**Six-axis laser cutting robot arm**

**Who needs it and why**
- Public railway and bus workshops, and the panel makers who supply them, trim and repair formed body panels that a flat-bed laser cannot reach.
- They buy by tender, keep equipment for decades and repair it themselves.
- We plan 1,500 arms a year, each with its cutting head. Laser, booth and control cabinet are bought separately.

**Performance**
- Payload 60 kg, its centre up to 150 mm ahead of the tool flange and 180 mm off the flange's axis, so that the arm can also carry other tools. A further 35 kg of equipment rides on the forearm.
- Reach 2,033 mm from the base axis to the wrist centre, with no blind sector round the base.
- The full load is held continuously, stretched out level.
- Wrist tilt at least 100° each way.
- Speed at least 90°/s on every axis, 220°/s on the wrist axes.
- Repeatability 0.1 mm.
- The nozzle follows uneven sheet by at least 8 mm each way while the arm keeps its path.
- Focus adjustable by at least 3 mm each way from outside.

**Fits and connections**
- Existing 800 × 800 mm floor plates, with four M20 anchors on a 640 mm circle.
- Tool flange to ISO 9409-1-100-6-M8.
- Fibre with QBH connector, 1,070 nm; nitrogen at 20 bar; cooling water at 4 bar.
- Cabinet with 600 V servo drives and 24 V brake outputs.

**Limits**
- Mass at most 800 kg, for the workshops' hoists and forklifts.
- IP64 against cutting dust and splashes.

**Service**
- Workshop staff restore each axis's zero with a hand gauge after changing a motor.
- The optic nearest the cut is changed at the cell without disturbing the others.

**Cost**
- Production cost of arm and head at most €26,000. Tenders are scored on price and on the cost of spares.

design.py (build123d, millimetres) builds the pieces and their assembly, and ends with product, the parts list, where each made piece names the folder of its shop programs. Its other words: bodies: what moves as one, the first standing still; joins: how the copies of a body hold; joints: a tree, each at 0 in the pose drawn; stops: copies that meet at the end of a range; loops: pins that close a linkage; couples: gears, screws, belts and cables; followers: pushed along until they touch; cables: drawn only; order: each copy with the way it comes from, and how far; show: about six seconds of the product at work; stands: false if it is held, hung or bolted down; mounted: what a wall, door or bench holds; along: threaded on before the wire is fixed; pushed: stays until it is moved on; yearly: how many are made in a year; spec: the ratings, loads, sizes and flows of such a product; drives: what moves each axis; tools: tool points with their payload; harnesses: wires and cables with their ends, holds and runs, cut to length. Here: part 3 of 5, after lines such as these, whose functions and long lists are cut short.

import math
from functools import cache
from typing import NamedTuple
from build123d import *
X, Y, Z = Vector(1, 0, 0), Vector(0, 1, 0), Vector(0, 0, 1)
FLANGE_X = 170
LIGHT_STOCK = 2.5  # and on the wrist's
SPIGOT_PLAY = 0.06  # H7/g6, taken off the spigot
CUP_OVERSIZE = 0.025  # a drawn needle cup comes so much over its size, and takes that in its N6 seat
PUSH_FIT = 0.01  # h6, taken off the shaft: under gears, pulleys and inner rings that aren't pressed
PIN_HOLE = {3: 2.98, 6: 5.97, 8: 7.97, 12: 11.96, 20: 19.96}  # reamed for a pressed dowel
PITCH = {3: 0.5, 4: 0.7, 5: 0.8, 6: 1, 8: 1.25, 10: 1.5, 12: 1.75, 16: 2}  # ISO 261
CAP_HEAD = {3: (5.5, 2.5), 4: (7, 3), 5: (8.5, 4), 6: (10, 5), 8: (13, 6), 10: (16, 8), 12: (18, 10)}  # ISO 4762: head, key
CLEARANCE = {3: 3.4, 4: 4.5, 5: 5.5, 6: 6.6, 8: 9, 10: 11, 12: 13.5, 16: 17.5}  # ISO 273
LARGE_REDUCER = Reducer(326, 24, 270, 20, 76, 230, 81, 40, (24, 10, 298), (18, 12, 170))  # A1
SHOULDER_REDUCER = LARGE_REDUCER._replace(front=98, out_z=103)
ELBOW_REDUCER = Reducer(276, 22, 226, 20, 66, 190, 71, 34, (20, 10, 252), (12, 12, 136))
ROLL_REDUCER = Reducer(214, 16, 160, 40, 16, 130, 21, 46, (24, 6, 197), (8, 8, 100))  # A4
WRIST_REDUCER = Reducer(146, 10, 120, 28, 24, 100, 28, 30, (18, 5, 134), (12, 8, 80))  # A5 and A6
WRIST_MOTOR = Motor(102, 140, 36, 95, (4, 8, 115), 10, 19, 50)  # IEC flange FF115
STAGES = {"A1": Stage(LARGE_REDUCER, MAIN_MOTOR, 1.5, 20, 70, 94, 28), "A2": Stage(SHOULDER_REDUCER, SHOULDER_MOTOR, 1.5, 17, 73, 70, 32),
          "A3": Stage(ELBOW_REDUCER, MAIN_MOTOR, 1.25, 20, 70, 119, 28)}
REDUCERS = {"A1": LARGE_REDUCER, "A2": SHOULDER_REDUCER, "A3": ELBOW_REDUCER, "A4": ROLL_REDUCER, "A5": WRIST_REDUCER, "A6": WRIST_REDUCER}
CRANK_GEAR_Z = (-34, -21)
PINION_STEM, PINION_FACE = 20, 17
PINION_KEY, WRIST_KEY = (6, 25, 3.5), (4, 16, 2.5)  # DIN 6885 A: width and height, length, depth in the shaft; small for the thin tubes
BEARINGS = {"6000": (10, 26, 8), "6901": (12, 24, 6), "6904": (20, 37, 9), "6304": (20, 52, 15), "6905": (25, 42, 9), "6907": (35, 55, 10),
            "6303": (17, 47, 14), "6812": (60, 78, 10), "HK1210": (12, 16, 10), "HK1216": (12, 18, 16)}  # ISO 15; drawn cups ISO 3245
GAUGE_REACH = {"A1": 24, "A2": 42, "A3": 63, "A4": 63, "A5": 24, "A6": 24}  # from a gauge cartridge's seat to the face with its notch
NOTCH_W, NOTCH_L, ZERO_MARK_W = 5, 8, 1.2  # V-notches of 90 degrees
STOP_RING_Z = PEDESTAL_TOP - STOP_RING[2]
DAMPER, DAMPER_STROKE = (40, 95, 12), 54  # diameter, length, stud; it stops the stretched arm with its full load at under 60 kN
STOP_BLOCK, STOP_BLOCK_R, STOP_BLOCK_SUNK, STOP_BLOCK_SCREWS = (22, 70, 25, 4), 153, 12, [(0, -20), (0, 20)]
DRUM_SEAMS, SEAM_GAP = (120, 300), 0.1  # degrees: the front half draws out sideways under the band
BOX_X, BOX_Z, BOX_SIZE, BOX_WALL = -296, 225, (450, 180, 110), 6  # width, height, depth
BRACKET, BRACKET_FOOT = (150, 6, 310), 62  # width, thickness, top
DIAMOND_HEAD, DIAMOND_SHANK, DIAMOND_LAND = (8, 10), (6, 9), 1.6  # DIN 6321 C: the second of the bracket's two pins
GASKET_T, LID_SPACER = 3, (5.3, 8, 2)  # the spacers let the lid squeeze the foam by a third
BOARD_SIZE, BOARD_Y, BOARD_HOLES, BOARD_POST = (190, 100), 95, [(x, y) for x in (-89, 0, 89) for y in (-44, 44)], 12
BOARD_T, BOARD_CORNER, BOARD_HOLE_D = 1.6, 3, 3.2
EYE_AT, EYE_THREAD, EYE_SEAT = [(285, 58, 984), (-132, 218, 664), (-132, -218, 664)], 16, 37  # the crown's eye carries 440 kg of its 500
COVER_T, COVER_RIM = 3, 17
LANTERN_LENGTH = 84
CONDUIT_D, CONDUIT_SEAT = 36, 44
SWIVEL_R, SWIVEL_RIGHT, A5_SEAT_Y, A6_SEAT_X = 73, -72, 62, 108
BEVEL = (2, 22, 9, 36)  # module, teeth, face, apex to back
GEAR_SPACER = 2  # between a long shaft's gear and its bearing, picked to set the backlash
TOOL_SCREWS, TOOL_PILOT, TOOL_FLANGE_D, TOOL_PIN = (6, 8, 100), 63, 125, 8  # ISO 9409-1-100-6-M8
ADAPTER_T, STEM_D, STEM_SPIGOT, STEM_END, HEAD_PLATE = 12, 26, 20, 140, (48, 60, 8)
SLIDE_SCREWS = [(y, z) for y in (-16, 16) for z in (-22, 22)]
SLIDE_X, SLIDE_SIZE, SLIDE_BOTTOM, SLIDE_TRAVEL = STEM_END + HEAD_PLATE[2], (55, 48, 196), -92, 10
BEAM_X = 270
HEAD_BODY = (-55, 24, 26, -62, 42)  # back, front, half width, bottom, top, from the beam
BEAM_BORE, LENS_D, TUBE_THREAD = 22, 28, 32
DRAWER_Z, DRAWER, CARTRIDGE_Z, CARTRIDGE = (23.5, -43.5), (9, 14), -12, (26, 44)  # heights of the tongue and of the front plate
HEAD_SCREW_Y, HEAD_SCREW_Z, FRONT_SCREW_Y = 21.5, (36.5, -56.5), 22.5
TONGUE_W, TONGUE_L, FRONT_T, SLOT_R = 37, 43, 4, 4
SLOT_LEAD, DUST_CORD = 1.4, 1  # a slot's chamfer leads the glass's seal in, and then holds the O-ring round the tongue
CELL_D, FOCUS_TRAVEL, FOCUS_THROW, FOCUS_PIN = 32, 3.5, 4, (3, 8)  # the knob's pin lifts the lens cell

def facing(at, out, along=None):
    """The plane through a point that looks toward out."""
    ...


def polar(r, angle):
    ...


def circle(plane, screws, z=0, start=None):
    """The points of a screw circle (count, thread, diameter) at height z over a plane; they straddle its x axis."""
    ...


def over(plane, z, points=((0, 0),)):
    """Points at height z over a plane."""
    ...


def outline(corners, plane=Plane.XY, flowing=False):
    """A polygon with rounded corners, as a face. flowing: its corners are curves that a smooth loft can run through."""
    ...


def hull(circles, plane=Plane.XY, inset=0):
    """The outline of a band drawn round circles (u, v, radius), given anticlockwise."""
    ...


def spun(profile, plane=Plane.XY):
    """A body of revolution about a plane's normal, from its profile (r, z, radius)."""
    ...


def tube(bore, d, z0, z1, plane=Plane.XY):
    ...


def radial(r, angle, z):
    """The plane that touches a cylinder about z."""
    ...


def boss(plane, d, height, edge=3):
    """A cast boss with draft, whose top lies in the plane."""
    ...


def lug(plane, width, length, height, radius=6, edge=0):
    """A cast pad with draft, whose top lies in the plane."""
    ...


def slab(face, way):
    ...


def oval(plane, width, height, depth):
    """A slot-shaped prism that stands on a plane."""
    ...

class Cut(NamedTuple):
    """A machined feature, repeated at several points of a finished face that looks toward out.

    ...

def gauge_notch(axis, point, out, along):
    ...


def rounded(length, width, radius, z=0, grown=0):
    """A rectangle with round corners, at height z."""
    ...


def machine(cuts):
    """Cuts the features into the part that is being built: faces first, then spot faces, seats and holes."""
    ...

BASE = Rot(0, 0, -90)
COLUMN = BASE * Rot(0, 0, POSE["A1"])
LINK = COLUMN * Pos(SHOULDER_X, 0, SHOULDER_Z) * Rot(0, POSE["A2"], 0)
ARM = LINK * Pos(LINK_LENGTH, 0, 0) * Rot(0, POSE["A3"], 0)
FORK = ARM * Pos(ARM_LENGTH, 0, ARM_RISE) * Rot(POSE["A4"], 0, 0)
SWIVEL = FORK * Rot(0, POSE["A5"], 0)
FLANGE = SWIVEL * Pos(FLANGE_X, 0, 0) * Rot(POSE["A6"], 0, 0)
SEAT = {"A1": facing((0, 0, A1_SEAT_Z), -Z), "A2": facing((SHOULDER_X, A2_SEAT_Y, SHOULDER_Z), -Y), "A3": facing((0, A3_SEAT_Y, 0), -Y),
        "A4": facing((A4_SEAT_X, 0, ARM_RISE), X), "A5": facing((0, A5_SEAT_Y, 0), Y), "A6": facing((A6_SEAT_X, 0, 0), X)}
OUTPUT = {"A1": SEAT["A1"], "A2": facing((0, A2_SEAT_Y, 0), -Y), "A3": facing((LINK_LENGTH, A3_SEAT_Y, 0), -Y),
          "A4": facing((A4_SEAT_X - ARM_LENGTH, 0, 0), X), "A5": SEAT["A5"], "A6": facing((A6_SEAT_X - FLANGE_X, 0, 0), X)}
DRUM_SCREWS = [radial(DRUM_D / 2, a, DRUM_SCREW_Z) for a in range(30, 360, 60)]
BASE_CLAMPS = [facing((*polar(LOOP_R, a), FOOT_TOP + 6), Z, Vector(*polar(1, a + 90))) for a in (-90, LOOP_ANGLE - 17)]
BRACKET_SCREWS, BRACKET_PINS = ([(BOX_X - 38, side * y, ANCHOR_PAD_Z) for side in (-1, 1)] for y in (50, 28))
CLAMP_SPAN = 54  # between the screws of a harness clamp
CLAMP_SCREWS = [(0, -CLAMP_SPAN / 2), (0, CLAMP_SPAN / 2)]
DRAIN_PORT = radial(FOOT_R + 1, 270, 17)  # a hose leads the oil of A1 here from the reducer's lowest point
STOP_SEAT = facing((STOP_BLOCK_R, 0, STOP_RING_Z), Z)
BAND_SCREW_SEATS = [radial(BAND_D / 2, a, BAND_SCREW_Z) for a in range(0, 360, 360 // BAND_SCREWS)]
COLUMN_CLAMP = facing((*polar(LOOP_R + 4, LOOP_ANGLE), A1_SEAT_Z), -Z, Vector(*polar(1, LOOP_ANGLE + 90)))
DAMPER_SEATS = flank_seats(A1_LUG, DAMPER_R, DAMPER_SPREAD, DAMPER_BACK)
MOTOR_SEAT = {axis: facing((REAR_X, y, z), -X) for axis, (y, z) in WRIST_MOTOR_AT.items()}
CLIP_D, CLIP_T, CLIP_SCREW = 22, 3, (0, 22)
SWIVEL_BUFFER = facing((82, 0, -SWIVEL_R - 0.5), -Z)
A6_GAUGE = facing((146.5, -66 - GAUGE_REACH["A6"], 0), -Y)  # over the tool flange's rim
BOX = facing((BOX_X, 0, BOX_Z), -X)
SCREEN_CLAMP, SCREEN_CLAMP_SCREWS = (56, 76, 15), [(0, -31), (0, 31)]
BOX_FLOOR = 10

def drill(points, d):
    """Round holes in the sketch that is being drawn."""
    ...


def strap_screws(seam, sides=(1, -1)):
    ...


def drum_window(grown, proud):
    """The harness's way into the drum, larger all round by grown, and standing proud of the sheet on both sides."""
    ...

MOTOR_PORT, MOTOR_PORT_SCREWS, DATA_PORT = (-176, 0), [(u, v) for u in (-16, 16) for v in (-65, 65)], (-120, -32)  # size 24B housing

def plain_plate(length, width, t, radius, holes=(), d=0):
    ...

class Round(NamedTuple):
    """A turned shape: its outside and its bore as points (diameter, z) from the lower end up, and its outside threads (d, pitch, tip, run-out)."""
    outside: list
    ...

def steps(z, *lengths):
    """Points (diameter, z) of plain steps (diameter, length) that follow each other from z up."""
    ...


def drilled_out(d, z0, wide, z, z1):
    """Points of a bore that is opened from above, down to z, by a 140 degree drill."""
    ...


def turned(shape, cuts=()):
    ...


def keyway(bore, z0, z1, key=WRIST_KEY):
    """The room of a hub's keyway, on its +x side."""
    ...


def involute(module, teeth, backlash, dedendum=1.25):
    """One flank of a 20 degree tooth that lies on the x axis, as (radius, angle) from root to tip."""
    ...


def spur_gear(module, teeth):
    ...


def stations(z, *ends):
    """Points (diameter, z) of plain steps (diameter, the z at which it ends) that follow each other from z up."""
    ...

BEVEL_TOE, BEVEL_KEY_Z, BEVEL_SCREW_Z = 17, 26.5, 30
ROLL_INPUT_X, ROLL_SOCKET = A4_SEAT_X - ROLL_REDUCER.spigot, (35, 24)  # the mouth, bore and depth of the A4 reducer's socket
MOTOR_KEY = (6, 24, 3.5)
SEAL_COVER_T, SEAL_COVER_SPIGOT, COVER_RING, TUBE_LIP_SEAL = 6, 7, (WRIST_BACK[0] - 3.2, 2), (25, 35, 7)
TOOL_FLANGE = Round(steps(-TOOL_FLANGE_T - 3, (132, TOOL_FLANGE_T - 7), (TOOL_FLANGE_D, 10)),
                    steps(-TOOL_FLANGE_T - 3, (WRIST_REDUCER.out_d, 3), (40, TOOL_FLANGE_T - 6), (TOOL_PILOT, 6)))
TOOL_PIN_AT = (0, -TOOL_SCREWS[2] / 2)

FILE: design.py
TOOL_FLANGE_CUTS = [Cut("spot", "Counterbores", circle(Plane.XY, WRIST_REDUCER.out_screws), Z, 14, 20),
                    Cut("hole", "Reducer screws", circle(Plane.XY, WRIST_REDUCER.out_screws, -20), Z, CLEARANCE[8], 15),
                    Cut("tapped", "Tool screws", circle(Plane.XY, TOOL_SCREWS, start=0), Z, 8, 16),
                    Cut("reamed", "Locating hole", [(*TOOL_PIN_AT, 0)], Z, TOOL_PIN + 0.01, 9),  # H7
                    Cut("notch", "A6 zero mark", [(TOOL_FLANGE.outside[0][0] / 2, 0, -23.5)], X, ZERO_MARK_W, run=Z * 29),
                    gauge_notch("A6", Vector(-TOOL_FLANGE.outside[0][0] / 2, 0, A6_GAUGE.origin.X - FLANGE_X), -X, Z)]


def make_tool_flange():
    return turned(TOOL_FLANGE, TOOL_FLANGE_CUTS)


ADAPTER_DISC = Round(steps(-5, (TOOL_PILOT - SPIGOT_PLAY, 5), (TOOL_FLANGE_D, ADAPTER_T)), steps(-5, (STEM_SPIGOT, ADAPTER_T + 5)))
ADAPTER_JIG = [Cut("hole", "Tool screws", circle(Plane.XY, TOOL_SCREWS, ADAPTER_T, 0), Z, CLEARANCE[8], ADAPTER_T + 1),
               Cut("reamed", "Locating hole", [(*TOOL_PIN_AT, ADAPTER_T)], Z, PIN_HOLE[TOOL_PIN], ADAPTER_T + 1)]
ADAPTER_STEM = Round(steps(0, (STEM_SPIGOT - SPIGOT_PLAY, ADAPTER_T), (STEM_D, STEM_END - ADAPTER_T), (STEM_SPIGOT - SPIGOT_PLAY, HEAD_PLATE[2] - 3)))


def make_adapter_disc():
    return turned(ADAPTER_DISC, ADAPTER_JIG)


def make_adapter_stem():
    return turned(ADAPTER_STEM)


# The lantern carries the A6 motor behind the coupling; z = 0 is the forearm's rear face
LANTERN_CUTS = [Cut("face", "Spigot face", [(0, 0, -4)], -Z, 150, cored=70, above=LIGHT_STOCK),
                Cut("face", "Motor face", [(0, 0, LANTERN_LENGTH)], Z, 150, cored=70, above=LIGHT_STOCK),
                Cut("seat", "Motor seat", [(0, 0, LANTERN_LENGTH)], Z, WRIST_MOTOR.spigot_d, 5, 70),
                Cut("hole", "Motor screws", circle(Plane.XY, WRIST_MOTOR.screws, LANTERN_LENGTH), Z, CLEARANCE[8], LANTERN_LENGTH + 0.5)]
COUPLING_Z, COUPLING_SCREWS = 2, [(15, 10), (15, 50)]  # where the coupling begins; y, z of its clamp screws from there
LANTERN_PORT = facing((-WRIST_MOTOR.square / 2 - 1, COUPLING_SCREWS[1][0], COUPLING_Z + COUPLING_SCREWS[1][1]), -X)  # lets a key reach the motor's clamp
LANTERN_JIG = [Cut("tapped", "Key port", [LANTERN_PORT.origin], -X, 10, 17, above=1, pitch=1)]
LANTERN_LEDGE = ("Spigot", 0, WRIST_MOTOR.spigot_d - SPIGOT_PLAY, 150, 4)


def lantern_casting():
    with BuildPart() as lantern:
        add(lug(Plane.XY.offset(LANTERN_LENGTH + LIGHT_STOCK), WRIST_MOTOR.square, WRIST_MOTOR.square, LANTERN_LENGTH + 2 * LIGHT_STOCK + 4, 10))
        add(boss(facing((0, 0, -10), -Z), 80, 100), mode=Mode.SUBTRACT)
    return lantern.part


def make_motor_lantern():
    with BuildPart() as lantern:
        add(lantern_casting())
        add(tube(*LANTERN_LEDGE[2:4], -5, 0), mode=Mode.SUBTRACT)
        machine(LANTERN_CUTS + LANTERN_JIG)
    return lantern.part


# ================================================================ cutting head, about its beam
HEAD_BACK, HEAD_FRONT, HEAD_HALF, HEAD_BOTTOM, HEAD_TOP = HEAD_BODY
# The fibre ends inside its plug, 79 over the collimating lens; the 16 mm beam comes to its focus 1.5 below the nozzle with the knob halfway
COLLIMATOR_Z, COLLIMATOR_TOP, LENS_T, GLASS_T = 52, 112, 6, 5  # the lower glass bears 20 bar of cutting gas
GLASS_GLAND, GLASS_SQUEEZE = 1.55, 0.2  # a sprung face seal is pressed into each drawer over its glass
TUBE_SEAL, SMALL_SEAL, CONE_SEAL, SPACER_RING, SEAL_RECESS = (33, 1.5), (16, 1.5), (14, 1.5), (27, 2), 1.2
# Four screws shift the collimating lens 0.4 each way in x and y, and so the focus 0.9 in the nozzle
COLLIMATOR_D, COLLIMATOR_BORE, CENTRING, COLLIMATOR_CELL_Z = 38, 31.2, 0.4, (COLLIMATOR_Z - 2, COLLIMATOR_Z + LENS_T + 2)
CENTRING_SCREWS = [radial(COLLIMATOR_D / 2, angle, 56) for angle in range(45, 360, 90)]
SPACER_SCREW = radial(COLLIMATOR_D / 2, 0, 99)

CONE_Z, CERAMIC_Z, NOZZLE_Z, NOZZLE_TIP = -126, -161, -168, -178
COLLIMATOR_TUBE = Round(steps(HEAD_TOP - 7, (TUBE_THREAD, 5), (30.4, 2), (COLLIMATOR_D, COLLIMATOR_TOP - HEAD_TOP - 8), (34.4, 2), (36, 6)),
                        stations(HEAD_TOP - 7, (BEAM_BORE, COLLIMATOR_CELL_Z[0]), (COLLIMATOR_BORE, COLLIMATOR_TOP)), 0.4,
                        [(TUBE_THREAD, 1, HEAD_TOP - 7, HEAD_TOP - 2), (36, 1, COLLIMATOR_TOP, COLLIMATOR_TOP - 6)])
COLLIMATOR_JIG = [Cut("tapped", "Set screw", [p.origin], p.z_dir, 3, 5) for p in (*CENTRING_SCREWS, SPACER_SCREW)]
COLLIMATOR_CELL = Round(stations(COLLIMATOR_CELL_Z[0], (COLLIMATOR_BORE - 2 * CENTRING, COLLIMATOR_CELL_Z[1])),
                        stations(COLLIMATOR_CELL_Z[0], (BEAM_BORE, COLLIMATOR_Z), (LENS_D + 0.1, COLLIMATOR_CELL_Z[1])), 0.2)
SPACER_LENGTH = COLLIMATOR_TOP - COLLIMATOR_CELL_Z[1] - GLASS_GLAND
LENS_SPACER = Round(steps(0, (COLLIMATOR_BORE - 0.1, SPACER_LENGTH)), steps(0, (SPACER_RING[0], SPACER_LENGTH)), 0.3)
NOZZLE_TUBE = Round([(25, CONE_Z), (36, CONE_Z + 10), (36, CONE_Z + 14), *steps(CONE_Z + 14, (40, 50), (30.4, 2), (TUBE_THREAD, 5))],
                    steps(CONE_Z, (17.2, SEAL_RECESS), (13, 16 - SEAL_RECESS), (BEAM_BORE, 55)), 0.4, [(TUBE_THREAD, 1, HEAD_BOTTOM + 7, HEAD_BOTTOM + 2)])
GAS_PORT, GAS_FLAT, GAS_TURN = radial(19, 0, -71), (11, 1), 105  # the flat for the fitting's sealing ring: diameter, depth; where it points
NOZZLE_TUBE_CUTS = [Cut("spot", "Sealing face", [GAS_PORT.origin], X, GAS_FLAT[0], above=GAS_FLAT[1]), Cut("tapped", "Gas inlet", [GAS_PORT.origin], X, 5, 10)]
NOZZLE_TUBE_JIG = [Cut("tapped", "Cone thread", [(0, 0, CONE_Z)], -Z, 14, 10, pitch=1)]
NOZZLE_CONE = Round([(14, CERAMIC_Z), (22, CONE_Z), *steps(CONE_Z, (12.4, 2), (14, 6))], drilled_out(6.8, CERAMIC_Z, 9, CONE_Z - 18, CONE_Z + 8), 0.4,
                    [(14, 1, CONE_Z + 8, CONE_Z + 2)])
NOZZLE_CONE_CUTS = [Cut("tapped", "Insulator thread", [(0, 0, CERAMIC_Z)], -Z, 8, 8)]
NOZZLE = Round([(3.4, NOZZLE_TIP), *steps(NOZZLE_Z - 3, (8, 3), (5.1, 1.5), (6, 4.5))], drilled_out(1.5, NOZZLE_TIP, 3, NOZZLE_TIP + 3, NOZZLE_Z + 6), 0.2,
               [(6, 0.5, NOZZLE_Z + 6, NOZZLE_Z + 1.5)])
KNOB_D, KNOB_END, KNOB_GROOVE_Z, FOCUS_PIN_SUNK = SMALL_SEAL[0], -11.5, -7.5, 5.5
KNOB = Round(steps(KNOB_END, (KNOB_D - SPIGOT_PLAY, 2.4), (13.2, 3.2), (KNOB_D - SPIGOT_PLAY, 6), (28, 4), (19, 14), (10, 10)), [], 0.3)
KNOB_JIG = [Cut("reamed", "Focus pin", [(FOCUS_THROW, 0, KNOB_END)], -Z, PIN_HOLE[FOCUS_PIN[0]], FOCUS_PIN_SUNK)]
CELL_HALF, CELL_FLOOR = CARTRIDGE[0] / 2 - FOCUS_TRAVEL, 3
LENS_CELL = Round(steps(-CELL_HALF, (CELL_D - SPIGOT_PLAY, 2 * CELL_HALF)),
                  steps(-CELL_HALF, (BEAM_BORE, CELL_HALF + CELL_FLOOR), (LENS_D + 0.1, CELL_HALF - CELL_FLOOR)), 0.3)
CELL_CUTS = [Cut("pocket", "Slot for the focus pin", [(CELL_D / 2, 0, 0)], X, (13, FOCUS_PIN[0] + 0.1, FOCUS_PIN[0] / 2 + 0.05), 2.5)]


def make_collimator_tube():
    return turned(COLLIMATOR_TUBE, COLLIMATOR_JIG)


def make_collimator_cell():
    return turned(COLLIMATOR_CELL)


def make_lens_spacer():
    return turned(LENS_SPACER)


def make_nozzle_tube():
    return turned(NOZZLE_TUBE, NOZZLE_TUBE_CUTS + NOZZLE_TUBE_JIG)


def make_nozzle_cone():
    return turned(NOZZLE_CONE, NOZZLE_CONE_CUTS)


def make_nozzle():
    return turned(NOZZLE)


def make_focus_knob():
    return turned(KNOB, KNOB_JIG)


def make_lens_cell():
    return turned(LENS_CELL, CELL_CUTS)


HEAD_SCREWS = [(side * HEAD_SCREW_Y, z) for side in (1, -1) for z in HEAD_SCREW_Z]
FRONT_SCREWS = [(HEAD_FRONT, side * FRONT_SCREW_Y, z) for z in (*DRAWER_Z, CARTRIDGE_Z) for side in (1, -1)]
SIDE_SCREWS = [(x, HEAD_HALF, -51) for x in (0, -18)]
WATER_PORTS = [facing((-40, 8, HEAD_TOP), Z), facing((-40, HEAD_HALF, -46), Y, Z)]
AMPLIFIER, AMPLIFIER_SEAT, AMPLIFIER_SCREWS = (44, 44, 26), facing((-8, -HEAD_HALF, -10), -Y), [(-16, -15), (-16, 15)]
HEAD_CUTS = [
    Cut("hole", "Beam bore", [(0, 0, HEAD_TOP)], Z, BEAM_BORE, HEAD_TOP - HEAD_BOTTOM - 8),
    Cut("tapped", "Collimator thread", [(0, 0, HEAD_TOP)], Z, TUBE_THREAD, 8.5, pitch=1),
    Cut("tapped", "Nozzle tube thread", [(0, 0, HEAD_BOTTOM)], -Z, TUBE_THREAD, 8.5, pitch=1),
    Cut("spot", "Seal recess", [(0, 0, HEAD_BOTTOM)], -Z, TUBE_SEAL[0] + 2 * TUBE_SEAL[1], SEAL_RECESS),
    Cut("slot", "Drawer slots", [(HEAD_FRONT, 0, z) for z in DRAWER_Z], X, (TONGUE_W, DRAWER[0], SLOT_R), TONGUE_L + 0.5),
    Cut("slot", "Cartridge slot", [(HEAD_FRONT, 0, CARTRIDGE_Z)], X, (TONGUE_W, CARTRIDGE[0], SLOT_R), TONGUE_L + 0.5),
    *(Cut("deburr", "Edge that the seal crosses", [(0, 0, z)], out, BEAM_BORE, abs(z - slot) - DRAWER[0] / 2)
      for z, out, slot in zip((HEAD_TOP, HEAD_BOTTOM), (Z, -Z), DRAWER_Z)),
    Cut("tapped", "Side screws", SIDE_SCREWS, Y, 3, 6),
    Cut("tapped", "Front screws", FRONT_SCREWS, X, 3, 8),
    Cut("hole", "Mounting holes", [(HEAD_FRONT, *p) for p in HEAD_SCREWS], X, CLEARANCE[4], 41),
    Cut("hole", "Mounting holes", [(HEAD_BACK, *p) for p in HEAD_SCREWS], -X, CLEARANCE[4], 41),
    Cut("hole", "Water gallery", [WATER_PORTS[0].origin], Z, 8.5, 91),
    Cut("tapped", "Water inlet", [WATER_PORTS[0].origin], Z, 10, 8, pitch=1),
    Cut("tapped", "Water outlet", [WATER_PORTS[1].origin], Y, 5, 17),
    Cut("tapped", "Amplifier screws", over(AMPLIFIER_SEAT, 0, AMPLIFIER_SCREWS), -Y, 3, 8),
]


def make_head_body():
    with BuildPart() as body:
        with Locations((HEAD_BACK, 0, HEAD_BOTTOM)):
            Box(HEAD_FRONT - HEAD_BACK, 2 * HEAD_HALF, HEAD_TOP - HEAD_BOTTOM, align=(Align.MIN, Align.CENTER, Align.MIN))
        machine(HEAD_CUTS)
    return body.part


TONGUE_PLAY, TONGUE_R = 0.1, 3.9
GLASS_FLOOR = DRAWER[0] / 2 - GLASS_GLAND - GLASS_T
DRAWER_TOP, CARTRIDGE_TOP, FRONT_X = (DRAWER[0] - TONGUE_PLAY) / 2, (CARTRIDGE[0] - TONGUE_PLAY) / 2, HEAD_FRONT + FRONT_T
FRONT_HOLES = Cut("hole", "Screw holes", [(FRONT_X, side * FRONT_SCREW_Y, 0) for side in (1, -1)], X, CLEARANCE[3], FRONT_T + 1)
DRAWER_CUTS = [Cut("seat", "Glass seat", [(0, 0, DRAWER_TOP)], Z, LENS_D + 0.1, DRAWER_TOP - GLASS_FLOOR, BEAM_BORE),
               Cut("spot", "Beam bore", [(0, 0, DRAWER_TOP)], Z, BEAM_BORE, DRAWER[0] + 0.5), FRONT_HOLES]
CARTRIDGE_CUTS = [Cut("spot", "Beam bore", [(0, 0, CARTRIDGE_TOP)], Z, BEAM_BORE, CARTRIDGE[0] + 0.5),
                  Cut("seat", "Cell guide", [(0, 0, CARTRIDGE_TOP)], Z, CELL_D, CARTRIDGE[0] + 0.3, BEAM_BORE),
                  Cut("spot", "Seal recess", [(FRONT_X, 0, 0)], X, KNOB_D + 2 * SEAL_RECESS, 2), Cut("reamed", "Knob", [(FRONT_X, 0, 0)], X, KNOB_D, 15),
                  Cut("tapped", "Knob keeper", [(FRONT_X + KNOB_GROOVE_Z, 0, CARTRIDGE_TOP)], Z, 3, 6.5), FRONT_HOLES]


def drawer(size, cuts):
    with BuildPart() as slide:
        with BuildSketch(Plane.YZ.offset(HEAD_FRONT)):
            Rectangle(2 * HEAD_HALF, size[1])
        extrude(amount=FRONT_T)
        with BuildSketch(Plane.YZ.offset(HEAD_FRONT)):
            RectangleRounded(TONGUE_W - TONGUE_PLAY, size[0] - TONGUE_PLAY, TONGUE_R)
        extrude(amount=-TONGUE_L)
        machine(cuts)
    return slide.part


def make_glass_drawer():
    return drawer(DRAWER, DRAWER_CUTS)


def make_lens_cartridge():
    return drawer(CARTRIDGE, CARTRIDGE_CUTS)


# ================================================================ standard parts
def hex_socket(plane, key, depth):
    return slab(outline([polar(key / math.sqrt(3), 60 * k) for k in range(6)], plane), plane.z_dir * -depth)


def shank(d, length):
    """The profile of a screw's shank, from its tip up to z = 0."""
    return [(0, -length), (d / 2 - 0.4, -length), (d / 2, 0.4 - length), (d / 2, 0)]


def headed(profile, key, depth):
    with BuildPart() as screw:
        add(spun(profile))
        add(hex_socket(Plane.XY.offset(profile[-1][1]), key, depth), mode=Mode.SUBTRACT)
    return screw.part


@cache
def make_cap_screw(d, length):  # ISO 4762
    head, key = CAP_HEAD[d]
    return headed([*shank(d, length), (head / 2, 0), (head / 2, 0.9 * d), (head / 2 - 0.1 * d, d), (0, d)], key, 0.55 * d)


@cache
def make_button_screw(d, length):  # ISO 7380
    head, key = {4: (7.6, 2.5), 5: (9.5, 3), 6: (10.5, 4)}[d]
    return headed([*shank(d, length), (head / 2, 0), (head / 2, 0.1 * d), (0.4 * head, 0.36 * d), (0.24 * head, 0.55 * d), (0, 0.55 * d)], key, 0.35 * d)


def make_set_screw(d, length):  # ISO 4026
    return headed([*shank(d, length), (0, 0)], d / 2, 2)


def make_screw_plug():  # DIN 908 M10x1
    return headed([*shank(10, 8), (7, 0), (7, 3), (0, 3)], 5, 5)


def make_taper_plug():  # DIN 906 M10x1; its taper is left out
    return headed([*shank(10, 8), (0, 0)], 5, 4)


def make_dowel(d, length):  # ISO 2338, ISO 8734
    return turned(Round(steps(0, (d, length))))


def make_diamond_pin():  # DIN 6321 C; its shoulder is z = 0, and its lands lie on x, square to the line of the two pins
    r, height = (DIAMOND_HEAD[0] - PUSH_FIT) / 2, DIAMOND_HEAD[1]
    flank = math.tan(math.radians(30))
    half = DIAMOND_LAND / 2 + flank * math.sqrt(r ** 2 - DIAMOND_LAND ** 2 / 4)
    with BuildPart() as pin:
        extrude(outline([(half / flank, 0), (0, half), (-half / flank, 0), (0, -half)]), height, Z)
        add(spun([(0, 0), (r, 0), (r, height - 4), (r - 1, height), (0, height)]), mode=Mode.INTERSECT)
        add(spun([*shank(*DIAMOND_SHANK), (0, 0)]))
    return pin.part


def make_key(key):  # DIN 6885 A; it lies along z, its underside on x = 0
    with BuildPart() as piece:
        add(oval(Plane.YZ, key[0], key[1], key[0]))
    return piece.part


def make_ring(bore, d, z0, z1):
    with BuildPart() as ring:
        add(tube(bore, d, z0, z1))
    return ring.part


def make_bearing_ring(number, outer):
    bore, d, width = BEARINGS[number]
    race = bore + 0.32 * (d - bore)
    return turned(Round(steps(0, (d if outer else race, width)), steps(0, (race + 0.2 if outer else bore, width)), 0.3))


def make_needle_bearing(number):  # cup, cage and needles are one solid
    bore, d, width = BEARINGS[number]
    return turned(Round(steps(0, (d + CUP_OVERSIZE, width)), steps(0, (bore + 0.03, width)), 0.3))


def make_glass_ring():  # its lips open toward the beam; it stands on the glass, as high as it is when free
    r, height = (LENS_D + 0.14) / 2, GLASS_GLAND + GLASS_SQUEEZE
    lip = [(r, 0.2), (r - 1, 0.2), (r - 1.7, 0), (r - 2, 0), (r - 2.3, 0.3), (r - 2.3, 0.5), (r - 0.9, 0.5)]
    with BuildPart() as seal:
        add(spun(lip + [(u, height - v) for u, v in lip[::-1]]))
    return seal.part


def make_tongue_seal(size):  # an O-ring, as it lies round a drawer's tongue
    path = rounded(TONGUE_W, size[0], SLOT_R, -0.4 * DUST_CORD, 0.37 * DUST_CORD).outer_wire()
    with BuildPart() as ring:
        with BuildSketch(Plane(path @ 0, z_dir=path % 0)):
            Circle(DUST_CORD / 2)
        sweep(path=path)
    return ring.part


def make_o_ring(bore, cord):
    with BuildPart() as ring:
        Torus((bore + cord) / 2, cord / 2)
    return ring.part


def make_lip_seal(shaft, d, width):  # DIN 3760 A
    r, rim = shaft / 2, d / 2
    with BuildPart() as seal:
        add(spun([(r + 0.6, 0), (rim + 0.35, 0), (rim + 0.35, width), (rim - 1.5, width), (rim - 1.5, 1.5), (r + 2, 1.5), (r + 2, width - 1),
                  (r + 0.6, width - 1), (r - 0.4, width - 2.2)]))
    return seal.part


def make_buffer(d, height, stud):
    with BuildPart() as buffer:
        add(spun([*shank(stud, 1.2 * stud), (d / 2, 0), (d / 2, height, 3), (0, height)]))
    return buffer.part


def make_stop_damper():  # its domed cap runs into the crushing tube
    d, length, stud = DAMPER
    with BuildPart() as damper:
        add(spun([*shank(stud, 1.2 * stud), (d / 2, 0), (d / 2, length - 12), (d / 2 - 3, length - 12), (d / 2 - 3, length), (0, length)]))
        add(spun([(0, -d), (d, -d), (d, length, d), (0, length)]), mode=Mode.INTERSECT)
    return damper.part


def make_eye_bolt():  # DIN 580 M16
    with BuildPart() as eye:
        add(spun([*shank(EYE_THREAD, 27), (17.5, 0), (17.5, 7), (10, 13), (0, 13)]))
        with Locations((0, 0, 32)):
            Torus(24.5, 7, rotation=(90, 0, 0))
    return eye.part


def make_gauge_cartridge(axis):  # under the cap, a dial gauge pushes the sprung pin down into the notch; they are one solid
    tip = 2 - GAUGE_REACH[axis]
    with BuildPart() as gauge:
        add(spun([(0, tip), (0.4, tip), (1.5, tip + 2), (1.5, tip + 6), (4, tip + 6), (4, -12), *shank(10, 12)[1:], (7, 0), (7, 6), (9, 6), (9, 18, 2), (0, 18)]))
    return gauge.part


def make_board_post():
    with BuildPart() as post:
        add([hex_socket(Plane.XY.offset(BOARD_POST), 5.5, BOARD_POST), spun([*shank(3, 5), (0, 0)])])
        add(tube(0, 3, BOARD_POST - 7, BOARD_POST), mode=Mode.SUBTRACT)
    return post.part


def make_converter_board():
    return plain_plate(*BOARD_SIZE, BOARD_T, BOARD_CORNER, BOARD_HOLES, BOARD_HOLE_D)


# ================================================================ servo motors
def motor_flange_t(motor):
    return 10 if motor is WRIST_MOTOR else 14


def motor_room(motor):
    """Inside a motor: the stator's diameter, the journals' diameter, and the z between which the stator lies."""
    return round(0.82 * motor.square), motor.shaft_d + 2, (64 - motor.body, -20)


def make_motor_case(motor):
    half, flange = motor.square / 2, motor_flange_t(motor)
    stator, journal, _ = motor_room(motor)
    flute = motor.screws[2] / 2 / math.sqrt(2) - CAP_HEAD[motor.screws[1]][0] / 2 - 2
    quarter = [(half, flute - 5, 3), (half - 5, flute), (flute, flute, 7), (flute, half - 5), (flute - 5, half, 3)]
    with BuildPart() as case:
        with BuildSketch():
            Rectangle(motor.square, motor.square)
            Circle(motor.screws[2] / 2 + motor.screws[1], mode=Mode.INTERSECT)
            drill(circle(Plane.XY, motor.screws), motor.hole_d)
        extrude(amount=-flange)
        section = outline([(*tuple(Vector(u, v).rotate(Axis.Z, 90 * k))[:2], *r) for k in range(4) for u, v, *r in quarter])
        extrude(section, motor.body, -Z)
        with BuildSketch(Plane.XY.offset(7 - motor.body)):  # the seam of the end shield
            Rectangle(2 * motor.square, 2 * motor.square)
            add(Face(section.outer_wire().offset_2d(-1)), mode=Mode.SUBTRACT)
        extrude(amount=-1, mode=Mode.SUBTRACT)
        rim = half - cap_half(motor)
        for point in [(u * (half - rim / 2), v * (flute - rim), -motor.body - rim / 4) for u in (1, -1) for v in (1, -1)]:  # and its screws' heads
            add(boss(facing(point, -Z), 0.6 * rim, rim / 4, 0.5))
            add(hex_socket(facing(point, -Z), 0.3 * rim, rim / 5), mode=Mode.SUBTRACT)
        add(Round(steps(-1, (motor.spigot_d - SPIGOT_PLAY, 4.5))).solid())
        add(spun([(0, 5), (journal / 2 + 1, 5), (journal / 2 + 1, -2), (journal / 2 + 12, -2), (journal / 2 + 12, -16), (stator / 2, -16),
                  (stator / 2, 14 - motor.body), (journal / 2 + 12, 14 - motor.body), (journal / 2 + 12, -motor.body), (0, -motor.body)]), mode=Mode.SUBTRACT)
    return case.part


def cap_half(motor):
    return round(0.42 * motor.square)


def make_motor_cap(motor):
    half, end = cap_half(motor), -motor.body - motor.cap
    with BuildPart() as cap:
        with BuildSketch(Plane.XY.offset(-motor.body)) as section:
            Rectangle(2 * half, 2 * half)
            chamfer(section.vertices(), 0.42 * half)
        extrude(amount=-motor.cap)
        chamfer(cap.faces().sort_by(Axis.Z)[0].edges(), 0.1 * motor.cap)
        add(boss(facing((0, 0, end - 0.2 * motor.cap), -Z), 0.56 * half, 14, 2))
        for corner in circle(Plane.XY, (4, 5, 2.1 * half)):  # the recesses and heads of its screws
            seat = facing(corner + Z * (end + 0.4 * motor.cap), -Z)
            add(tube(0, 0.26 * half, 0, motor.cap, seat), mode=Mode.SUBTRACT)
            add(tube(0, 0.12 * half, 0, 4, seat))
        add(tube(0, 1.3 * half, end + 5, -motor.body), mode=Mode.SUBTRACT)
    return cap.part


def make_motor_stator(motor):
    d, _, (z0, z1) = motor_room(motor)
    with BuildPart() as stator:
        add(tube(0.6 * d, d, z0 + 12, z1 - 12))
        add(spun([(0.33 * d, z0, 4), (0.46 * d, z0, 4), (0.46 * d, z1, 4), (0.33 * d, z1, 4)]))
    return stator.part


def make_motor_rotor(motor):
    d, journal, (z0, z1) = motor_room(motor)
    with BuildPart() as rotor:
        add(Round(steps(-motor.body - 24, (16, 24), (journal, motor.body), (motor.shaft_d, motor.shaft))).solid())
        add([tube(0, 0.6 * d - 1.6, z0 + 12, z1 - 12), tube(0, (motor.brake - 0.1) * d, z0 - 11.7, z0 - 7)])  # magnets, brake disc
        if motor.sunk:
            floor = motor.shaft - motor.sunk
            add([tube(0, PINION_STEM, floor, motor.shaft), keyway(PINION_STEM, floor, motor.shaft, PINION_KEY), tube(0, 6, floor - 22, floor)], mode=Mode.SUBTRACT)
        else:
            add(oval(facing((motor.shaft_d / 2 - MOTOR_KEY[2], 0, motor.shaft - 13), X), MOTOR_KEY[0], MOTOR_KEY[1], MOTOR_KEY[0]))
    return rotor.part


def make_motor_brake(motor):
    d, journal, (z0, _) = motor_room(motor)
    return make_ring(journal + 8, motor.brake * d, 14 - motor.body, z0 - 12)


def make_motor_resolver(motor):
    return make_ring(17, 1.3 * cap_half(motor), -motor.body - 22, -motor.body - 4)


def make_motor_bearing(motor):
    journal = motor_room(motor)[1]
    return make_ring(journal + 0.06, journal + 24, 0, 14)


SOCKET_RISE, PLUG_REACH = 20, 66


def socket_seats(motor):
    """Where the power socket and the resolver socket stand."""
    return [Vector(0, motor.square / 2, 22 - motor.body), Vector(0, cap_half(motor), -motor.body - motor.cap / 2 + 2)]


def make_angle_socket():  # M23, turnable; it stands on z = 0 and looks toward +x
    with BuildPart() as socket:
        add(spun([(0, 0), (14, 0), (14, 4), (12.5, 4), (12.5, SOCKET_RISE + 13, 8), (0, SOCKET_RISE + 13)]))
        add(tube(0, 23, 0, 28, facing((0, 0, SOCKET_RISE), X)))
    return socket.part


def make_round_plug():  # M23, drawn in its socket's frame
    with BuildPart() as plug:
        add(spun([(11.5, 16), (13.5, 16), (13.5, 32), (12, 33), (12, 54), (10, 55), (10, PLUG_REACH - 3), (7, PLUG_REACH), (0, PLUG_REACH), (0, 28), (11.5, 28)],
                 facing((0, 0, SOCKET_RISE), X)))
    return plug.part


# ================================================================ cycloidal reducers
def reducer_room(reducer):
    """Inside a reducer: the main bearings' bore, outside diameter and width, the z of each, and the seal's width."""
    main = reducer in (LARGE_REDUCER, SHOULDER_REDUCER, ELBOW_REDUCER)
    width, seal = (20, 10) if main else (10, 6)
    return reducer.out_d - width / 2, reducer.out_d + width + 2 * main, width, (6 - reducer.spigot, reducer.front - seal - 2 - width), seal


def head_seat(reducer):
    """The z on which the heads of a reducer's case screws lie."""
    return reducer.flange_t - (reducer.case_screws[1] + 1) * (reducer is not WRIST_REDUCER)


def spigot_ring(reducer):
    """Bore and cord of the O-ring on a reducer's spigot."""
    return reducer.body_d - 3.2, 2


SPIGOT_RING_Z = -6


@cache
def make_reducer_case(reducer):
    _, d, width, (rear, front), _ = reducer_room(reducer)
    body = [(reducer.body_d, reducer.front - reducer.flange_t)] * (reducer.front > reducer.flange_t)
    back_bore = reducer.bore + 1 if reducer is WRIST_REDUCER else d - 14
    thread, seats = reducer.case_screws[1], circle(Plane.XY, reducer.case_screws, head_seat(reducer))
    with BuildPart() as case:
        add(Round(steps(-reducer.spigot, (reducer.body_d - SPIGOT_PLAY, reducer.spigot), (reducer.flange_d, reducer.flange_t), *body),
                  steps(-reducer.spigot, (back_bore, 6), (d, width), (d - 8, front - rear - width), (d, reducer.front - front))).solid())
        add(tube(spigot_ring(reducer)[0], reducer.body_d + 1, SPIGOT_RING_Z - 1.4, SPIGOT_RING_Z + 1.4), mode=Mode.SUBTRACT)
        if reducer is ROLL_REDUCER:  # grease passes along the spigot, behind its pilot
            add(tube(reducer.body_d - 8, reducer.body_d + 1, -reducer.spigot, 2 * SPIGOT_RING_Z), mode=Mode.SUBTRACT)
        elif reducer is WRIST_REDUCER:
            machine([Cut("notch", "Zero mark", [(reducer.body_d / 2, 0, reducer.front - 4)], X, ZERO_MARK_W, run=Z * 12)])
        elif reducer in (LARGE_REDUCER, SHOULDER_REDUCER):  # the counterbores open to the rim
            add([oval(facing(p + way * 12, Z, way), 24, 11, thread + 2) for p in seats for way in [Vector(p.X, p.Y).normalized()]], mode=Mode.SUBTRACT)
        machine([Cut("hole", "Screw holes", seats, Z, CLEARANCE[thread], head_seat(reducer) + 0.1)]
                + [Cut("spot", "Counterbores", seats, Z, CAP_HEAD[thread][0] + 1, above=thread + 1)] * (reducer is not WRIST_REDUCER))
    return case.part


def crank_circle(stage):
    return 3, 0, stage.module * (stage.pinion + stage.wheel)


POST_D, DISC_GAP, OUTPUT_THREAD = 44, 0.5, {12: 24, 8: 14}


@cache
def make_reducer_output(axis):
    reducer = REDUCERS[axis]
    bore, _, width, (rear, front), _ = reducer_room(reducer)
    thread, holes = reducer.out_screws[1], circle(Plane.XY, reducer.out_screws, reducer.out_z)
    back = rear + 0.5 if reducer is WRIST_REDUCER else -reducer.spigot
    with BuildPart() as output:
        add(Round(steps(back, (bore - 0.06, front + width - back), (reducer.out_d - SPIGOT_PLAY, reducer.out_z - front - width))).solid())
        if axis in STAGES:
            with BuildSketch(Plane.XY.offset(rear + width)):
                Circle(reducer.out_d / 2)
                drill(circle(Plane.XY, crank_circle(STAGES[axis])), POST_D)
            extrude(amount=front - rear - width, mode=Mode.SUBTRACT)
            add([tube(0, STAGES[axis].crank_d + 0.06, -reducer.spigot, front + 10, facing(p, Z))
                 for p in circle(Plane.XY, crank_circle(STAGES[axis]), start=0)], mode=Mode.SUBTRACT)
        add(tube(0, reducer.bore, -reducer.spigot, 14.1), mode=Mode.SUBTRACT)
        if axis == "A4":
            machine([Cut("hole", "Through bolts", holes, Z, CLEARANCE[thread], reducer.out_z - back), Cut("hole", "Centre", [(0, 0, reducer.out_z)], Z, 44, 10)])
        else:
            machine([Cut("hole", "Output threads", holes, Z, thread, OUTPUT_THREAD[thread]), Cut("hole", "Centre", [(0, 0, reducer.out_z)], Z, 12, 10)])
        if axis == "A1":  # the oil drains through the centre, and from behind the seal
            add([tube(0, 8, 0, reducer.out_z), tube(0, 4, 0, reducer.out_d, radial(0, 60, front + width + 2.5))], mode=Mode.SUBTRACT)
    return output.part


def disc_t(reducer):
    _, _, width, (rear, front), _ = reducer_room(reducer)
    return (front - rear - width) / 2


def make_cycloid_disc(axis):  # lobes and ring pins left out
    reducer = REDUCERS[axis]
    with BuildPart() as disc:
        with BuildSketch():
            Circle(reducer_room(reducer)[1] / 2 - 5)
            drill([(0, 0)], reducer.bore)
            drill(circle(Plane.XY, crank_circle(STAGES[axis])), POST_D + 5)
            drill(circle(Plane.XY, crank_circle(STAGES[axis]), start=0), STAGES[axis].crank_d + 13)
        extrude(amount=disc_t(reducer) - DISC_GAP)
    return disc.part


def make_crank(axis):
    stage = STAGES[axis]
    _, _, width, (rear, front), _ = reducer_room(stage.reducer)
    with BuildPart() as crank:
        extrude(Plane.XY.offset(CRANK_GEAR_Z[0]) * spur_gear(stage.module, stage.wheel), CRANK_GEAR_Z[1] - CRANK_GEAR_Z[0], Z)
        add(tube(0, stage.crank_d, CRANK_GEAR_Z[1], front + 9.9))
        add([tube(0, stage.crank_d + 9, 0.2, disc_t(stage.reducer) - 0.2, facing((throw, 0, rear + width + k * disc_t(stage.reducer)), Z))
             for k, throw in enumerate((1.8, -1.8))])
    return crank.part


def make_main_bearing(reducer):
    bore, d, width, *_ = reducer_room(reducer)
    return make_ring(bore, d, 0, width)


def make_output_seal(reducer):
    return make_lip_seal(reducer.out_d, reducer_room(reducer)[1], reducer_room(reducer)[4])


def make_reducer_input(axis):
    reducer = REDUCERS[axis]
    d, back = reducer.bore - 0.06, -reducer.spigot
    with BuildPart() as shaft:
        if axis == "A6":
            add(Round(steps(BEVEL_TOE - A6_SEAT_X, (12, BEVEL[3] - BEVEL_TOE), (18, 28), (20 - PUSH_FIT, 12), (25, 4), (d, 42))).solid())
            add(oval(facing((6 - WRIST_KEY[2], 0, BEVEL_KEY_Z - A6_SEAT_X), X), WRIST_KEY[0], WRIST_KEY[1], WRIST_KEY[0]))
        else:
            bore = [ROLL_SOCKET, (27, 23), TUBE_LIP_SEAL[1:]] if axis == "A4" else [(12, 42)]
            add(Round(steps(back, (d, sum(b[1] for b in bore))), steps(back, *bore)).solid())
            add(keyway(bore[0][0], back, back + bore[0][1]), mode=Mode.SUBTRACT)
    return shaft.part


# ================================================================ other bought parts
def make_mitre_gear(bore):  # ground catalogue gear, its apex at the origin
    module, teeth, face, back = BEVEL
    cone = module * teeth / math.sqrt(2)
    flank = involute(module, teeth * math.sqrt(2), 0.16, 1.2)

    def heel(r, angle):
        """A point of the back cone, from its place on the spur gear that the cone unrolls to."""
        return Vector(*polar(r / math.sqrt(2), angle), (2 * cone - r) / math.sqrt(2))

    side = [(r, a * math.sqrt(2)) for r, a in flank] + [(flank[-1][0] + 0.6, flank[-1][1])]
    gap = [heel(r, a) for r, a in side] + [heel(r, 360 / teeth - a) for r, a in side[::-1]]
    tip, root, toe = heel(cone + module, 0), heel(cone - 2 * module, 0), 1 - face / cone
    with BuildPart() as gear:
        add(spun([(bore / 2, BEVEL_TOE), (14, BEVEL_TOE), (tip.X * toe, tip.Z * toe), (tip.X, tip.Z), (root.X, root.Z), (16, root.Z), (16, back - 1),
                  (12.5, back - 1), (12.5, back), (bore / 2, back)]))
        space = Solid.make_loft([Wire.make_polygon([p * (z / p.Z) for p in gap]) for z in (12, 26)], ruled=True)
        add([space.rotate(Axis.Z, k * 360 / teeth) for k in range(teeth)], mode=Mode.SUBTRACT)
        add([keyway(bore, 0, back), tube(0, 4, 0, 17, facing((0, 0, BEVEL_SCREW_Z), X))], mode=Mode.SUBTRACT)
    return gear.part


def make_belt(kind, centres, *idlers):  # its teeth are left out
    wheels = [(0, 0, kind.outside / 2), *((-x, -z, BEARINGS["6303"][1] / 2) for x, z in idlers), (centres, 0, kind.outside / 2)]
    with BuildPart() as belt:
        extrude(hull(wheels, Plane.XY.offset(1), -0.75 * kind.depth), kind.width - 2, Z)
        extrude(hull(wheels, inset=-0.03), kind.width, Z, mode=Mode.SUBTRACT)
    return belt.part


def make_coupling():  # from the A6 shaft at z = 0 to the motor's; its hubs, spider and clamp screws are one solid
    with BuildPart() as coupling:
        add(Round(steps(0, (40, 20), (34, 16), (40, 24)), steps(0, (12, 20), (8, 12), (WRIST_MOTOR.shaft_d, 28))).solid())
        add([keyway(12, 0, 20), keyway(WRIST_MOTOR.shaft_d, 32, 60, MOTOR_KEY)], mode=Mode.SUBTRACT)
        for y, z in COUPLING_SCREWS:
            head = facing((-5, y, z), -X)
            add([tube(0, 9.4, 0, 20, head), Solid.make_box(1.5, 21, 21, Plane((-0.75, 0, z - 10.5)))], mode=Mode.SUBTRACT)
            add([tube(0, CAP_HEAD[5][0], 0, 5, head), tube(0, 5, -10, 0, head)])
            add(hex_socket(head.offset(5), CAP_HEAD[5][1], 3), mode=Mode.SUBTRACT)
    return coupling.part


CLAMP_RISE, LOOP_D = 22, 33.5


def make_harness_clamp():  # DIN 3015, one of its two halves; the harness runs along x
    with BuildPart() as clamp:
        with BuildSketch():
            RectangleRounded(28, CLAMP_SPAN + 13, 6)
            drill(CLAMP_SCREWS, CLEARANCE[6])
        extrude(amount=CLAMP_RISE)
        add(tube(0, LOOP_D, -20, 20, facing((0, 0, CLAMP_RISE), X)), mode=Mode.SUBTRACT)
    return clamp.part


def make_screen_clamp():  # its split frame and the contact springs round each bared screen are one solid
    with BuildPart() as clamp:
        add(plain_plate(*SCREEN_CLAMP, 8, SCREEN_CLAMP_SCREWS, CLEARANCE[4]))
        add([tube(0, LOOP_D, 0, SCREEN_CLAMP[2]), tube(0, CONDUIT_SEAT + 2, 0, 3)], mode=Mode.SUBTRACT)
    return clamp.part


DRAIN_FITTING_L, DRAIN_VALVE_L = 20, 52


def make_drain_fitting():  # M12x1.5, for 8 mm hose
    return turned(Round(steps(-8, (12, 8), (17, 6), (14, DRAIN_FITTING_L - 6)), steps(-8, (6, DRAIN_FITTING_L + 8))))


def make_drain_valve():  # M16x1.5; its tail takes the hose inside the pedestal
    with BuildPart() as valve:
        add(Round(stations(-DRAIN_VALVE_L, (13, -11), (16, 3), (18, 24))).solid())
        add(hex_socket(Plane.XY.offset(11), 19, 8))
        add(tube(0, 6, -DRAIN_VALVE_L, 16), mode=Mode.SUBTRACT)
    return valve.part


def make_cable_clip():  # DIN 3016; the cables run along x
    eye = facing((0, 0, CLIP_D / 2 + CLIP_T + 0.5), X)
    with BuildPart() as clip:
        with BuildSketch():
            with Locations((0, CLIP_SCREW[1] / 2 + 1)):
                RectangleRounded(16, CLIP_SCREW[1] + 14, 2)
            drill([CLIP_SCREW], CLEARANCE[6])
        extrude(amount=CLIP_T)
        add(tube(CLIP_D, CLIP_D + 2 * CLIP_T, -9, 9, eye))
    return clip.part


A5_GEAR_SPACER, A6_GEAR_SPACER, PILOT_SHIM = (20.1, 28, GEAR_SPACER), (12.1, 15.5, GEAR_SPACER), (19, 23.5, 0.5)
LOCK_WASHER, SEALING_RING, MOTOR_WASHER = (6.4, 11, 0.7), (6.2, 10, 1), (8.4, 16, 1.6)  # DIN 6798 A, DIN 7603 A, ISO 7089


def make_washer(bore, d, t):
    return make_ring(bore, d, 0, t)


def make_grommet(bore):  # its barb springs out behind a cover, and bites in a bore
    r = CONDUIT_SEAT / 2
    with BuildPart() as grommet:
        add(spun([(bore / 2, -12), (r - 0.5, -12), (r + 1.2, -COVER_T - 0.1), (r + 0.4, -COVER_T - 0.1), (r + 0.4, 0), (27, 0), (27, 8, 3), (bore / 2, 8, 2)]))
    return grommet.part


def make_edge_trim():
    with BuildPart() as trim:
        add(drum_window(8, 2))
        add([drum_window(-2, 3), drum_window(9, -0.2) - drum_window(0, 1)], mode=Mode.SUBTRACT)
    return trim.part


def make_motor_socket():  # size 24B bulkhead housing
    with BuildPart() as socket:
        with BuildSketch():
            RectangleRounded(43, 140, 4)
            drill(MOTOR_PORT_SCREWS, CLEARANCE[4])
        extrude(amount=4)
        add([lug(Plane.XY.offset(29), 41, 118, 25, 5), lug(facing((0, 0, -12), -Z), 33, 108, 12, 3)])
        add(lug(facing((0, 0, 14), -Z), 34, 108, 20, 3), mode=Mode.SUBTRACT)
    return socket.part


def make_data_socket():  # M23
    with BuildPart() as socket:
        add(spun([*shank(20, 9), (13.5, 0), (13.5, 5), (11.5, 5), (11.5, 22), (9.5, 22), (9.5, 10), (0, 10)]))
    return socket.part


def make_optic(t):  # a lens is drawn without its curve
    return make_ring(0, LENS_D, 0, t)


FIBRE_PLUG_Z, FIBRE_PLUG_TOP = 142, 186


def make_fibre_socket():  # QBH
    with BuildPart() as socket:
        add(spun([(18, -6), (19.6, -6), (19.6, 2), (16, 4), (16, 16), (13, 17), (13, 30), (8, 30), (8, 0), (18, 0)], Plane.XY.offset(COLLIMATOR_TOP)))
    return socket.part


def make_fibre_plug():  # QBH
    return turned(Round(steps(FIBRE_PLUG_Z - 20, (16, 20), (22, 2), (27, FIBRE_PLUG_TOP - FIBRE_PLUG_Z - 2))))


def make_insulator():
    with BuildPart() as ring:
        add(spun([(3, NOZZLE_Z), (4.5, NOZZLE_Z), (6.5, CERAMIC_Z - 3), (6.5, CERAMIC_Z), (4, CERAMIC_Z), (4, CERAMIC_Z + 6), (2.5, CERAMIC_Z + 6),
                  (2.5, NOZZLE_Z + 6.5), (3, NOZZLE_Z + 6.5)]))
    return ring.part


ELBOW_RISE, ELBOW_REACH = 14, 16

def make_elbow_fitting():  # M5, for 6 mm hose, which leaves along +x
    outlet = facing((0, 0, ELBOW_RISE), X)
    with BuildPart() as fitting:
        add([spun([*shank(5, 4), (4.5, 0), (4.5, ELBOW_RISE), (0, ELBOW_RISE)]), tube(0, 10.5, -6, ELBOW_REACH, outlet)])
        add([tube(0, 2.5, -4, ELBOW_RISE), tube(0, 4, -2, ELBOW_REACH, outlet)], mode=Mode.SUBTRACT)
    return fitting.part


def make_straight_fitting():  # M10x1, for 6 mm hose
    return turned(Round(steps(-6, (10, 6), (14, 6), (11, 12)), steps(-6, (4, 24))))


def make_gap_amplifier():
    with BuildPart() as box:
        add(plain_plate(*AMPLIFIER, 3, AMPLIFIER_SCREWS, CLEARANCE[3]))
        add([tube(0, 10, 0, 8, facing((10, side * AMPLIFIER[1] / 2, 9), Y * side)) for side in (1, -1)])
    return box.part


SLIDE_MOTOR = (42, 46)


def make_height_drive():  # in the flange's frame
    depth, width, height = SLIDE_SIZE
    with BuildPart() as drive:
        with BuildSketch(Plane.XY.offset(SLIDE_BOTTOM)):
            with Locations((SLIDE_X + depth / 2, 0)):
                RectangleRounded(depth, width, 4)
        extrude(amount=height)
        add(lug(facing((SLIDE_X + depth / 2, 0, SLIDE_BOTTOM + height + SLIDE_MOTOR[1]), Z), SLIDE_MOTOR[0], SLIDE_MOTOR[0], SLIDE_MOTOR[1], 8, 3))
        with Locations((SLIDE_X + depth, 0, -10)):  # the carriage's guide
            Box(24, 16.06, 60 + 2 * SLIDE_TRAVEL, mode=Mode.SUBTRACT)
        with Locations((SLIDE_X + depth - 16, 0, -10)):
            Box(8.06, 30.06, 60 + 2 * SLIDE_TRAVEL, mode=Mode.SUBTRACT)
        with Locations(*[(SLIDE_X + depth / 2 + 6, side * width / 2, z) for side in (1, -1) for z in range(SLIDE_BOTTOM + 12, -30, 8)]):  # bellows folds
            Box(depth, 4, 3, mode=Mode.SUBTRACT)
        add(lug(facing((SLIDE_X + depth / 2, SLIDE_MOTOR[0] / 2 + 12, SLIDE_BOTTOM + height + 18), Y), 20, 26, 14, 4, 2))  # the motor's terminal cap
        for y in (-16, 16):  # the end plate's screws
            head = facing((SLIDE_X + depth + 2, y, SLIDE_BOTTOM + 5), X)
            add(boss(head, 5.5, 3, 0.5))
            add(hex_socket(head, 2.5, 1.5), mode=Mode.SUBTRACT)
        machine([Cut("hole", "Threads", [(SLIDE_X, *p) for p in SLIDE_SCREWS], -X, 5, 10)])
    return drive.part


def make_height_carriage():  # in the flange's frame
    front = SLIDE_X + SLIDE_SIZE[0]
    with BuildPart() as carriage:
        for x0, x1, width, height in ((front + 0.5, BEAM_X + HEAD_BACK, 2 * HEAD_HALF, HEAD_TOP - HEAD_BOTTOM), (front - 12, front + 0.5, 16, 60),
                                      (front - 20, front - 12, 30, 60)):
            with Locations(((x0 + x1) / 2, 0, -10)):
                Box(x1 - x0, width, height)
        machine([Cut("hole", "Threads", [(BEAM_X + HEAD_BACK, *p) for p in HEAD_SCREWS], X, 4, 12)])
    return carriage.part


# ================================================================ parts list: every piece, and where its copies lie on which body
ORANGE, BLACK, BLUE, DARK = "#e98a3c paint", "#1c1d1f paint", "#1f24a8 paint", "blackened steel"
IRON, ALLOY, BILLET, MILD, SHEET = "ductile iron", "aluminium A356", "aluminium 6061-T6", "mild steel S235", "steel DC01"
TEMPERED, LIGHT_SHEET = "alloy steel 42CrMo4", "aluminium 5052-H32"
PIECES, COPIES = {}, {}


def made(name, material, finish, *threads, **places):
    PIECES[name] = {"folder": name.lower().replace(" ", "_"), "material": material, "finish": finish, **({"threads": list(threads)} if threads else {})}
    COPIES[name] = [(body, place) for body, some in places.items() for place in some]


def bought(name, order_name, finish, data=None, **places):
    PIECES[name] = {"bought": order_name, "finish": finish, **(data or {})}
    COPIES[name] = [(body, place) for body, some in places.items() for place in some]


def weighs(grams, material="steel", *threads):
    return {"grams": grams, "material": material, **({"threads": list(threads)} if threads else {})}


def stud(d, length, pitch=None, z=0):
    return {"male": True, "d": d, "pitch": pitch or PITCH[d], "from": (0, 0, z), "to": (0, 0, z - length)}


def tapping(d, at, way, pitch=None):
    return {"male": False, "d": d, "pitch": pitch or PITCH[d], "from": Vector(at), "to": Vector(at) + way}


def threads_of(shape):
    return [stud(d, abs(tip - end), pitch, max(tip, end)) for d, pitch, tip, end in shape.threads]


def tappings_of(cuts):
    return [tapping(cut.size, p, cut.out * -cut.depth, cut.lead) for cut in cuts if cut.kind == "tapped" for p in cut.at]


def at(frame, points, out):
    return [frame * facing(p, out).location for p in points]


def on(frame, *planes, z=0):
    return [frame * plane.offset(z).location for plane in planes]


def placed(name, shape):
    return [place * shape for _, place in COPIES[name]]


FLIP = Rot(180, 0, 0)
RUBBER = {"material": "rubber NBR"}
CHAIN = [("base", BASE), ("column", COLUMN), ("link_arm", LINK), ("forearm", ARM), ("fork", FORK), ("swivel", SWIVEL), ("flange", FLANGE)]
FRAME = dict(CHAIN)
CASE_ON = {"A1": "column", "A2": "column", "A3": "forearm", "A4": "forearm", "A5": "swivel", "A6": "swivel"}
OUTPUT_ON = {"A1": "base", "A2": "link_arm", "A3": "link_arm", "A4": "fork", "A5": "fork", "A6": "flange"}
CASE = {axis: FRAME[body] * SEAT[axis].location for axis, body in CASE_ON.items()}
OUT = {axis: FRAME[body] * OUTPUT[axis].location for axis, body in OUTPUT_ON.items()}
MOTOR = {"A1": CASE["A1"] * Pos(0, 0, -STAGES["A1"].motor_gap), "A2": CASE["A2"] * Pos(0, 0, -STAGES["A2"].motor_gap),
         "A3": CASE["A3"] * Pos(0, 0, -STAGES["A3"].motor_gap) * Rot(0, 0, 90),
         "A4": ARM * facing(MOTOR_SEAT["A4"].origin, X, -Y).location, "A5": ARM * facing(MOTOR_SEAT["A5"].origin, X, -Z).location,
         "A6": ARM * facing(MOTOR_SEAT["A6"].origin - X * LANTERN_LENGTH, X).location}
SOCKET_TURN = {"A1": 0, "A2": 180, "A3": 0, "A4": 180, "A5": 0, "A6": 0}


def motor_of(axis):
    return STAGES[axis].motor if axis in STAGES else WRIST_MOTOR


def axes_of(motor):
    return [axis for axis in MOTOR if motor_of(axis) is motor]


SOCKETS = {axis: [place * Rot(0, 0, SOCKET_TURN[axis]) for place in at(MOTOR[axis], socket_seats(motor_of(axis)), Y)] for axis in MOTOR}

# ---------------------------------------------------------------- base
BOX_AT = BASE * BOX.location
LID_AT = BOX_AT * Pos(0, 0, BOX_SIZE[2] + LID_SPACER[2])
BOARD_AT = BOX_AT * Pos(BOARD_Y, 0, BOX_FLOOR + BOARD_POST)
CLAMPS = dict(base=on(BASE, *BASE_CLAMPS), column=on(COLUMN, COLUMN_CLAMP))
CLAMP_CAP = Pos(0, 0, 2 * CLAMP_RISE) * FLIP
made("Base frame", IRON, ORANGE, base=[BASE])
made("Drum rear", SHEET, BLACK, base=[BASE])
made("Drum front", SHEET, BLACK, base=[BASE])
made("Drum strap", MILD, BLACK, base=[BASE * Rot(0, 0, seam) for seam in DRUM_SEAMS])
bought("Strap screw", "ISO7380 M6x8", DARK, base=on(BASE, *(p for seam in DRUM_SEAMS for p in strap_screws(seam))))
bought("Window trim", "clip-on edge protector for 2 mm sheet", "black rubber", {"material": "rubber EPDM"}, base=[BASE])
made("Drum band", SHEET, BLACK, column=[COLUMN])
bought("Drum screw", "ISO7380 M6x12", "zinc steel", base=on(BASE, *DRUM_SCREWS), column=on(COLUMN, *BAND_SCREW_SEATS))
STOP_BLOCK_AT = BASE * STOP_SEAT.offset(-STOP_BLOCK_SUNK).location
made("Trailing stop", "structural steel S355", "zinc steel", trailing_stop=[BASE * Pos(0, 0, STOP_RING_Z)])
made("Stop block", "structural steel S355", "zinc steel", base=[STOP_BLOCK_AT])
bought("Stop block screw", "ISO4762 M8x40", DARK, base=[STOP_BLOCK_AT * Pos(*p, STOP_BLOCK[2]) for p in STOP_BLOCK_SCREWS])
bought("Stop damper", "single-use crash damper 40x95 with M12 stud, 2400 J in 54 mm, 60 kN", "zinc steel", weighs(310, "steel", stud(12, 14.4)),
       column=on(COLUMN, *DAMPER_SEATS))
bought("Small buffer", "rubber buffer 18x7 with M5 stud", "black rubber", weighs(5, "rubber NR", stud(5, 6)), swivel=on(SWIVEL, SWIVEL_BUFFER))
bought("Drain fitting", "push-in fitting M12x1.5 with sealing ring for 8 mm hose", "nickel", weighs(20, "brass", stud(12, 8, 1.5)),
       base=[OUT["A1"] * Pos(0, 0, LARGE_REDUCER.out_z)])
bought("Drain valve", "oil drain valve M16x1.5 with cap, push-in tail for 8 mm hose", "brass", weighs(95, "brass", stud(16, 11, 1.5)), base=on(BASE, DRAIN_PORT))
bought("Harness clamp", "DIN 3015 block clamp, half", "black plastic", weighs(27, "PP"),
       **{body: [c * half for c in some for half in (Pos(), CLAMP_CAP)] for body, some in CLAMPS.items()})
bought("Clamp screw", "ISO4762 M6x55", DARK, **{body: [c * Pos(*p, 2 * CLAMP_RISE) for c in some for p in CLAMP_SCREWS] for body, some in CLAMPS.items()})
made("Box bracket", MILD, BLACK, base=[BASE])
bought("Bracket screw", "ISO4762 M10x25", DARK, base=at(BASE * Pos(0, 0, BRACKET[1]), BRACKET_SCREWS, Z))
bought("Bracket pin", "ISO2338 8x20", "steel", base=at(BASE * Pos(0, 0, -13), BRACKET_PINS[:1], Z))
bought("Diamond pin", "DIN 6321 C diamond locating pin 8x10, hardened and ground", "steel", weighs(4.5), base=at(BASE, BRACKET_PINS[1:], Z))
made("Connector box", ALLOY, BLACK, base=[BOX_AT])
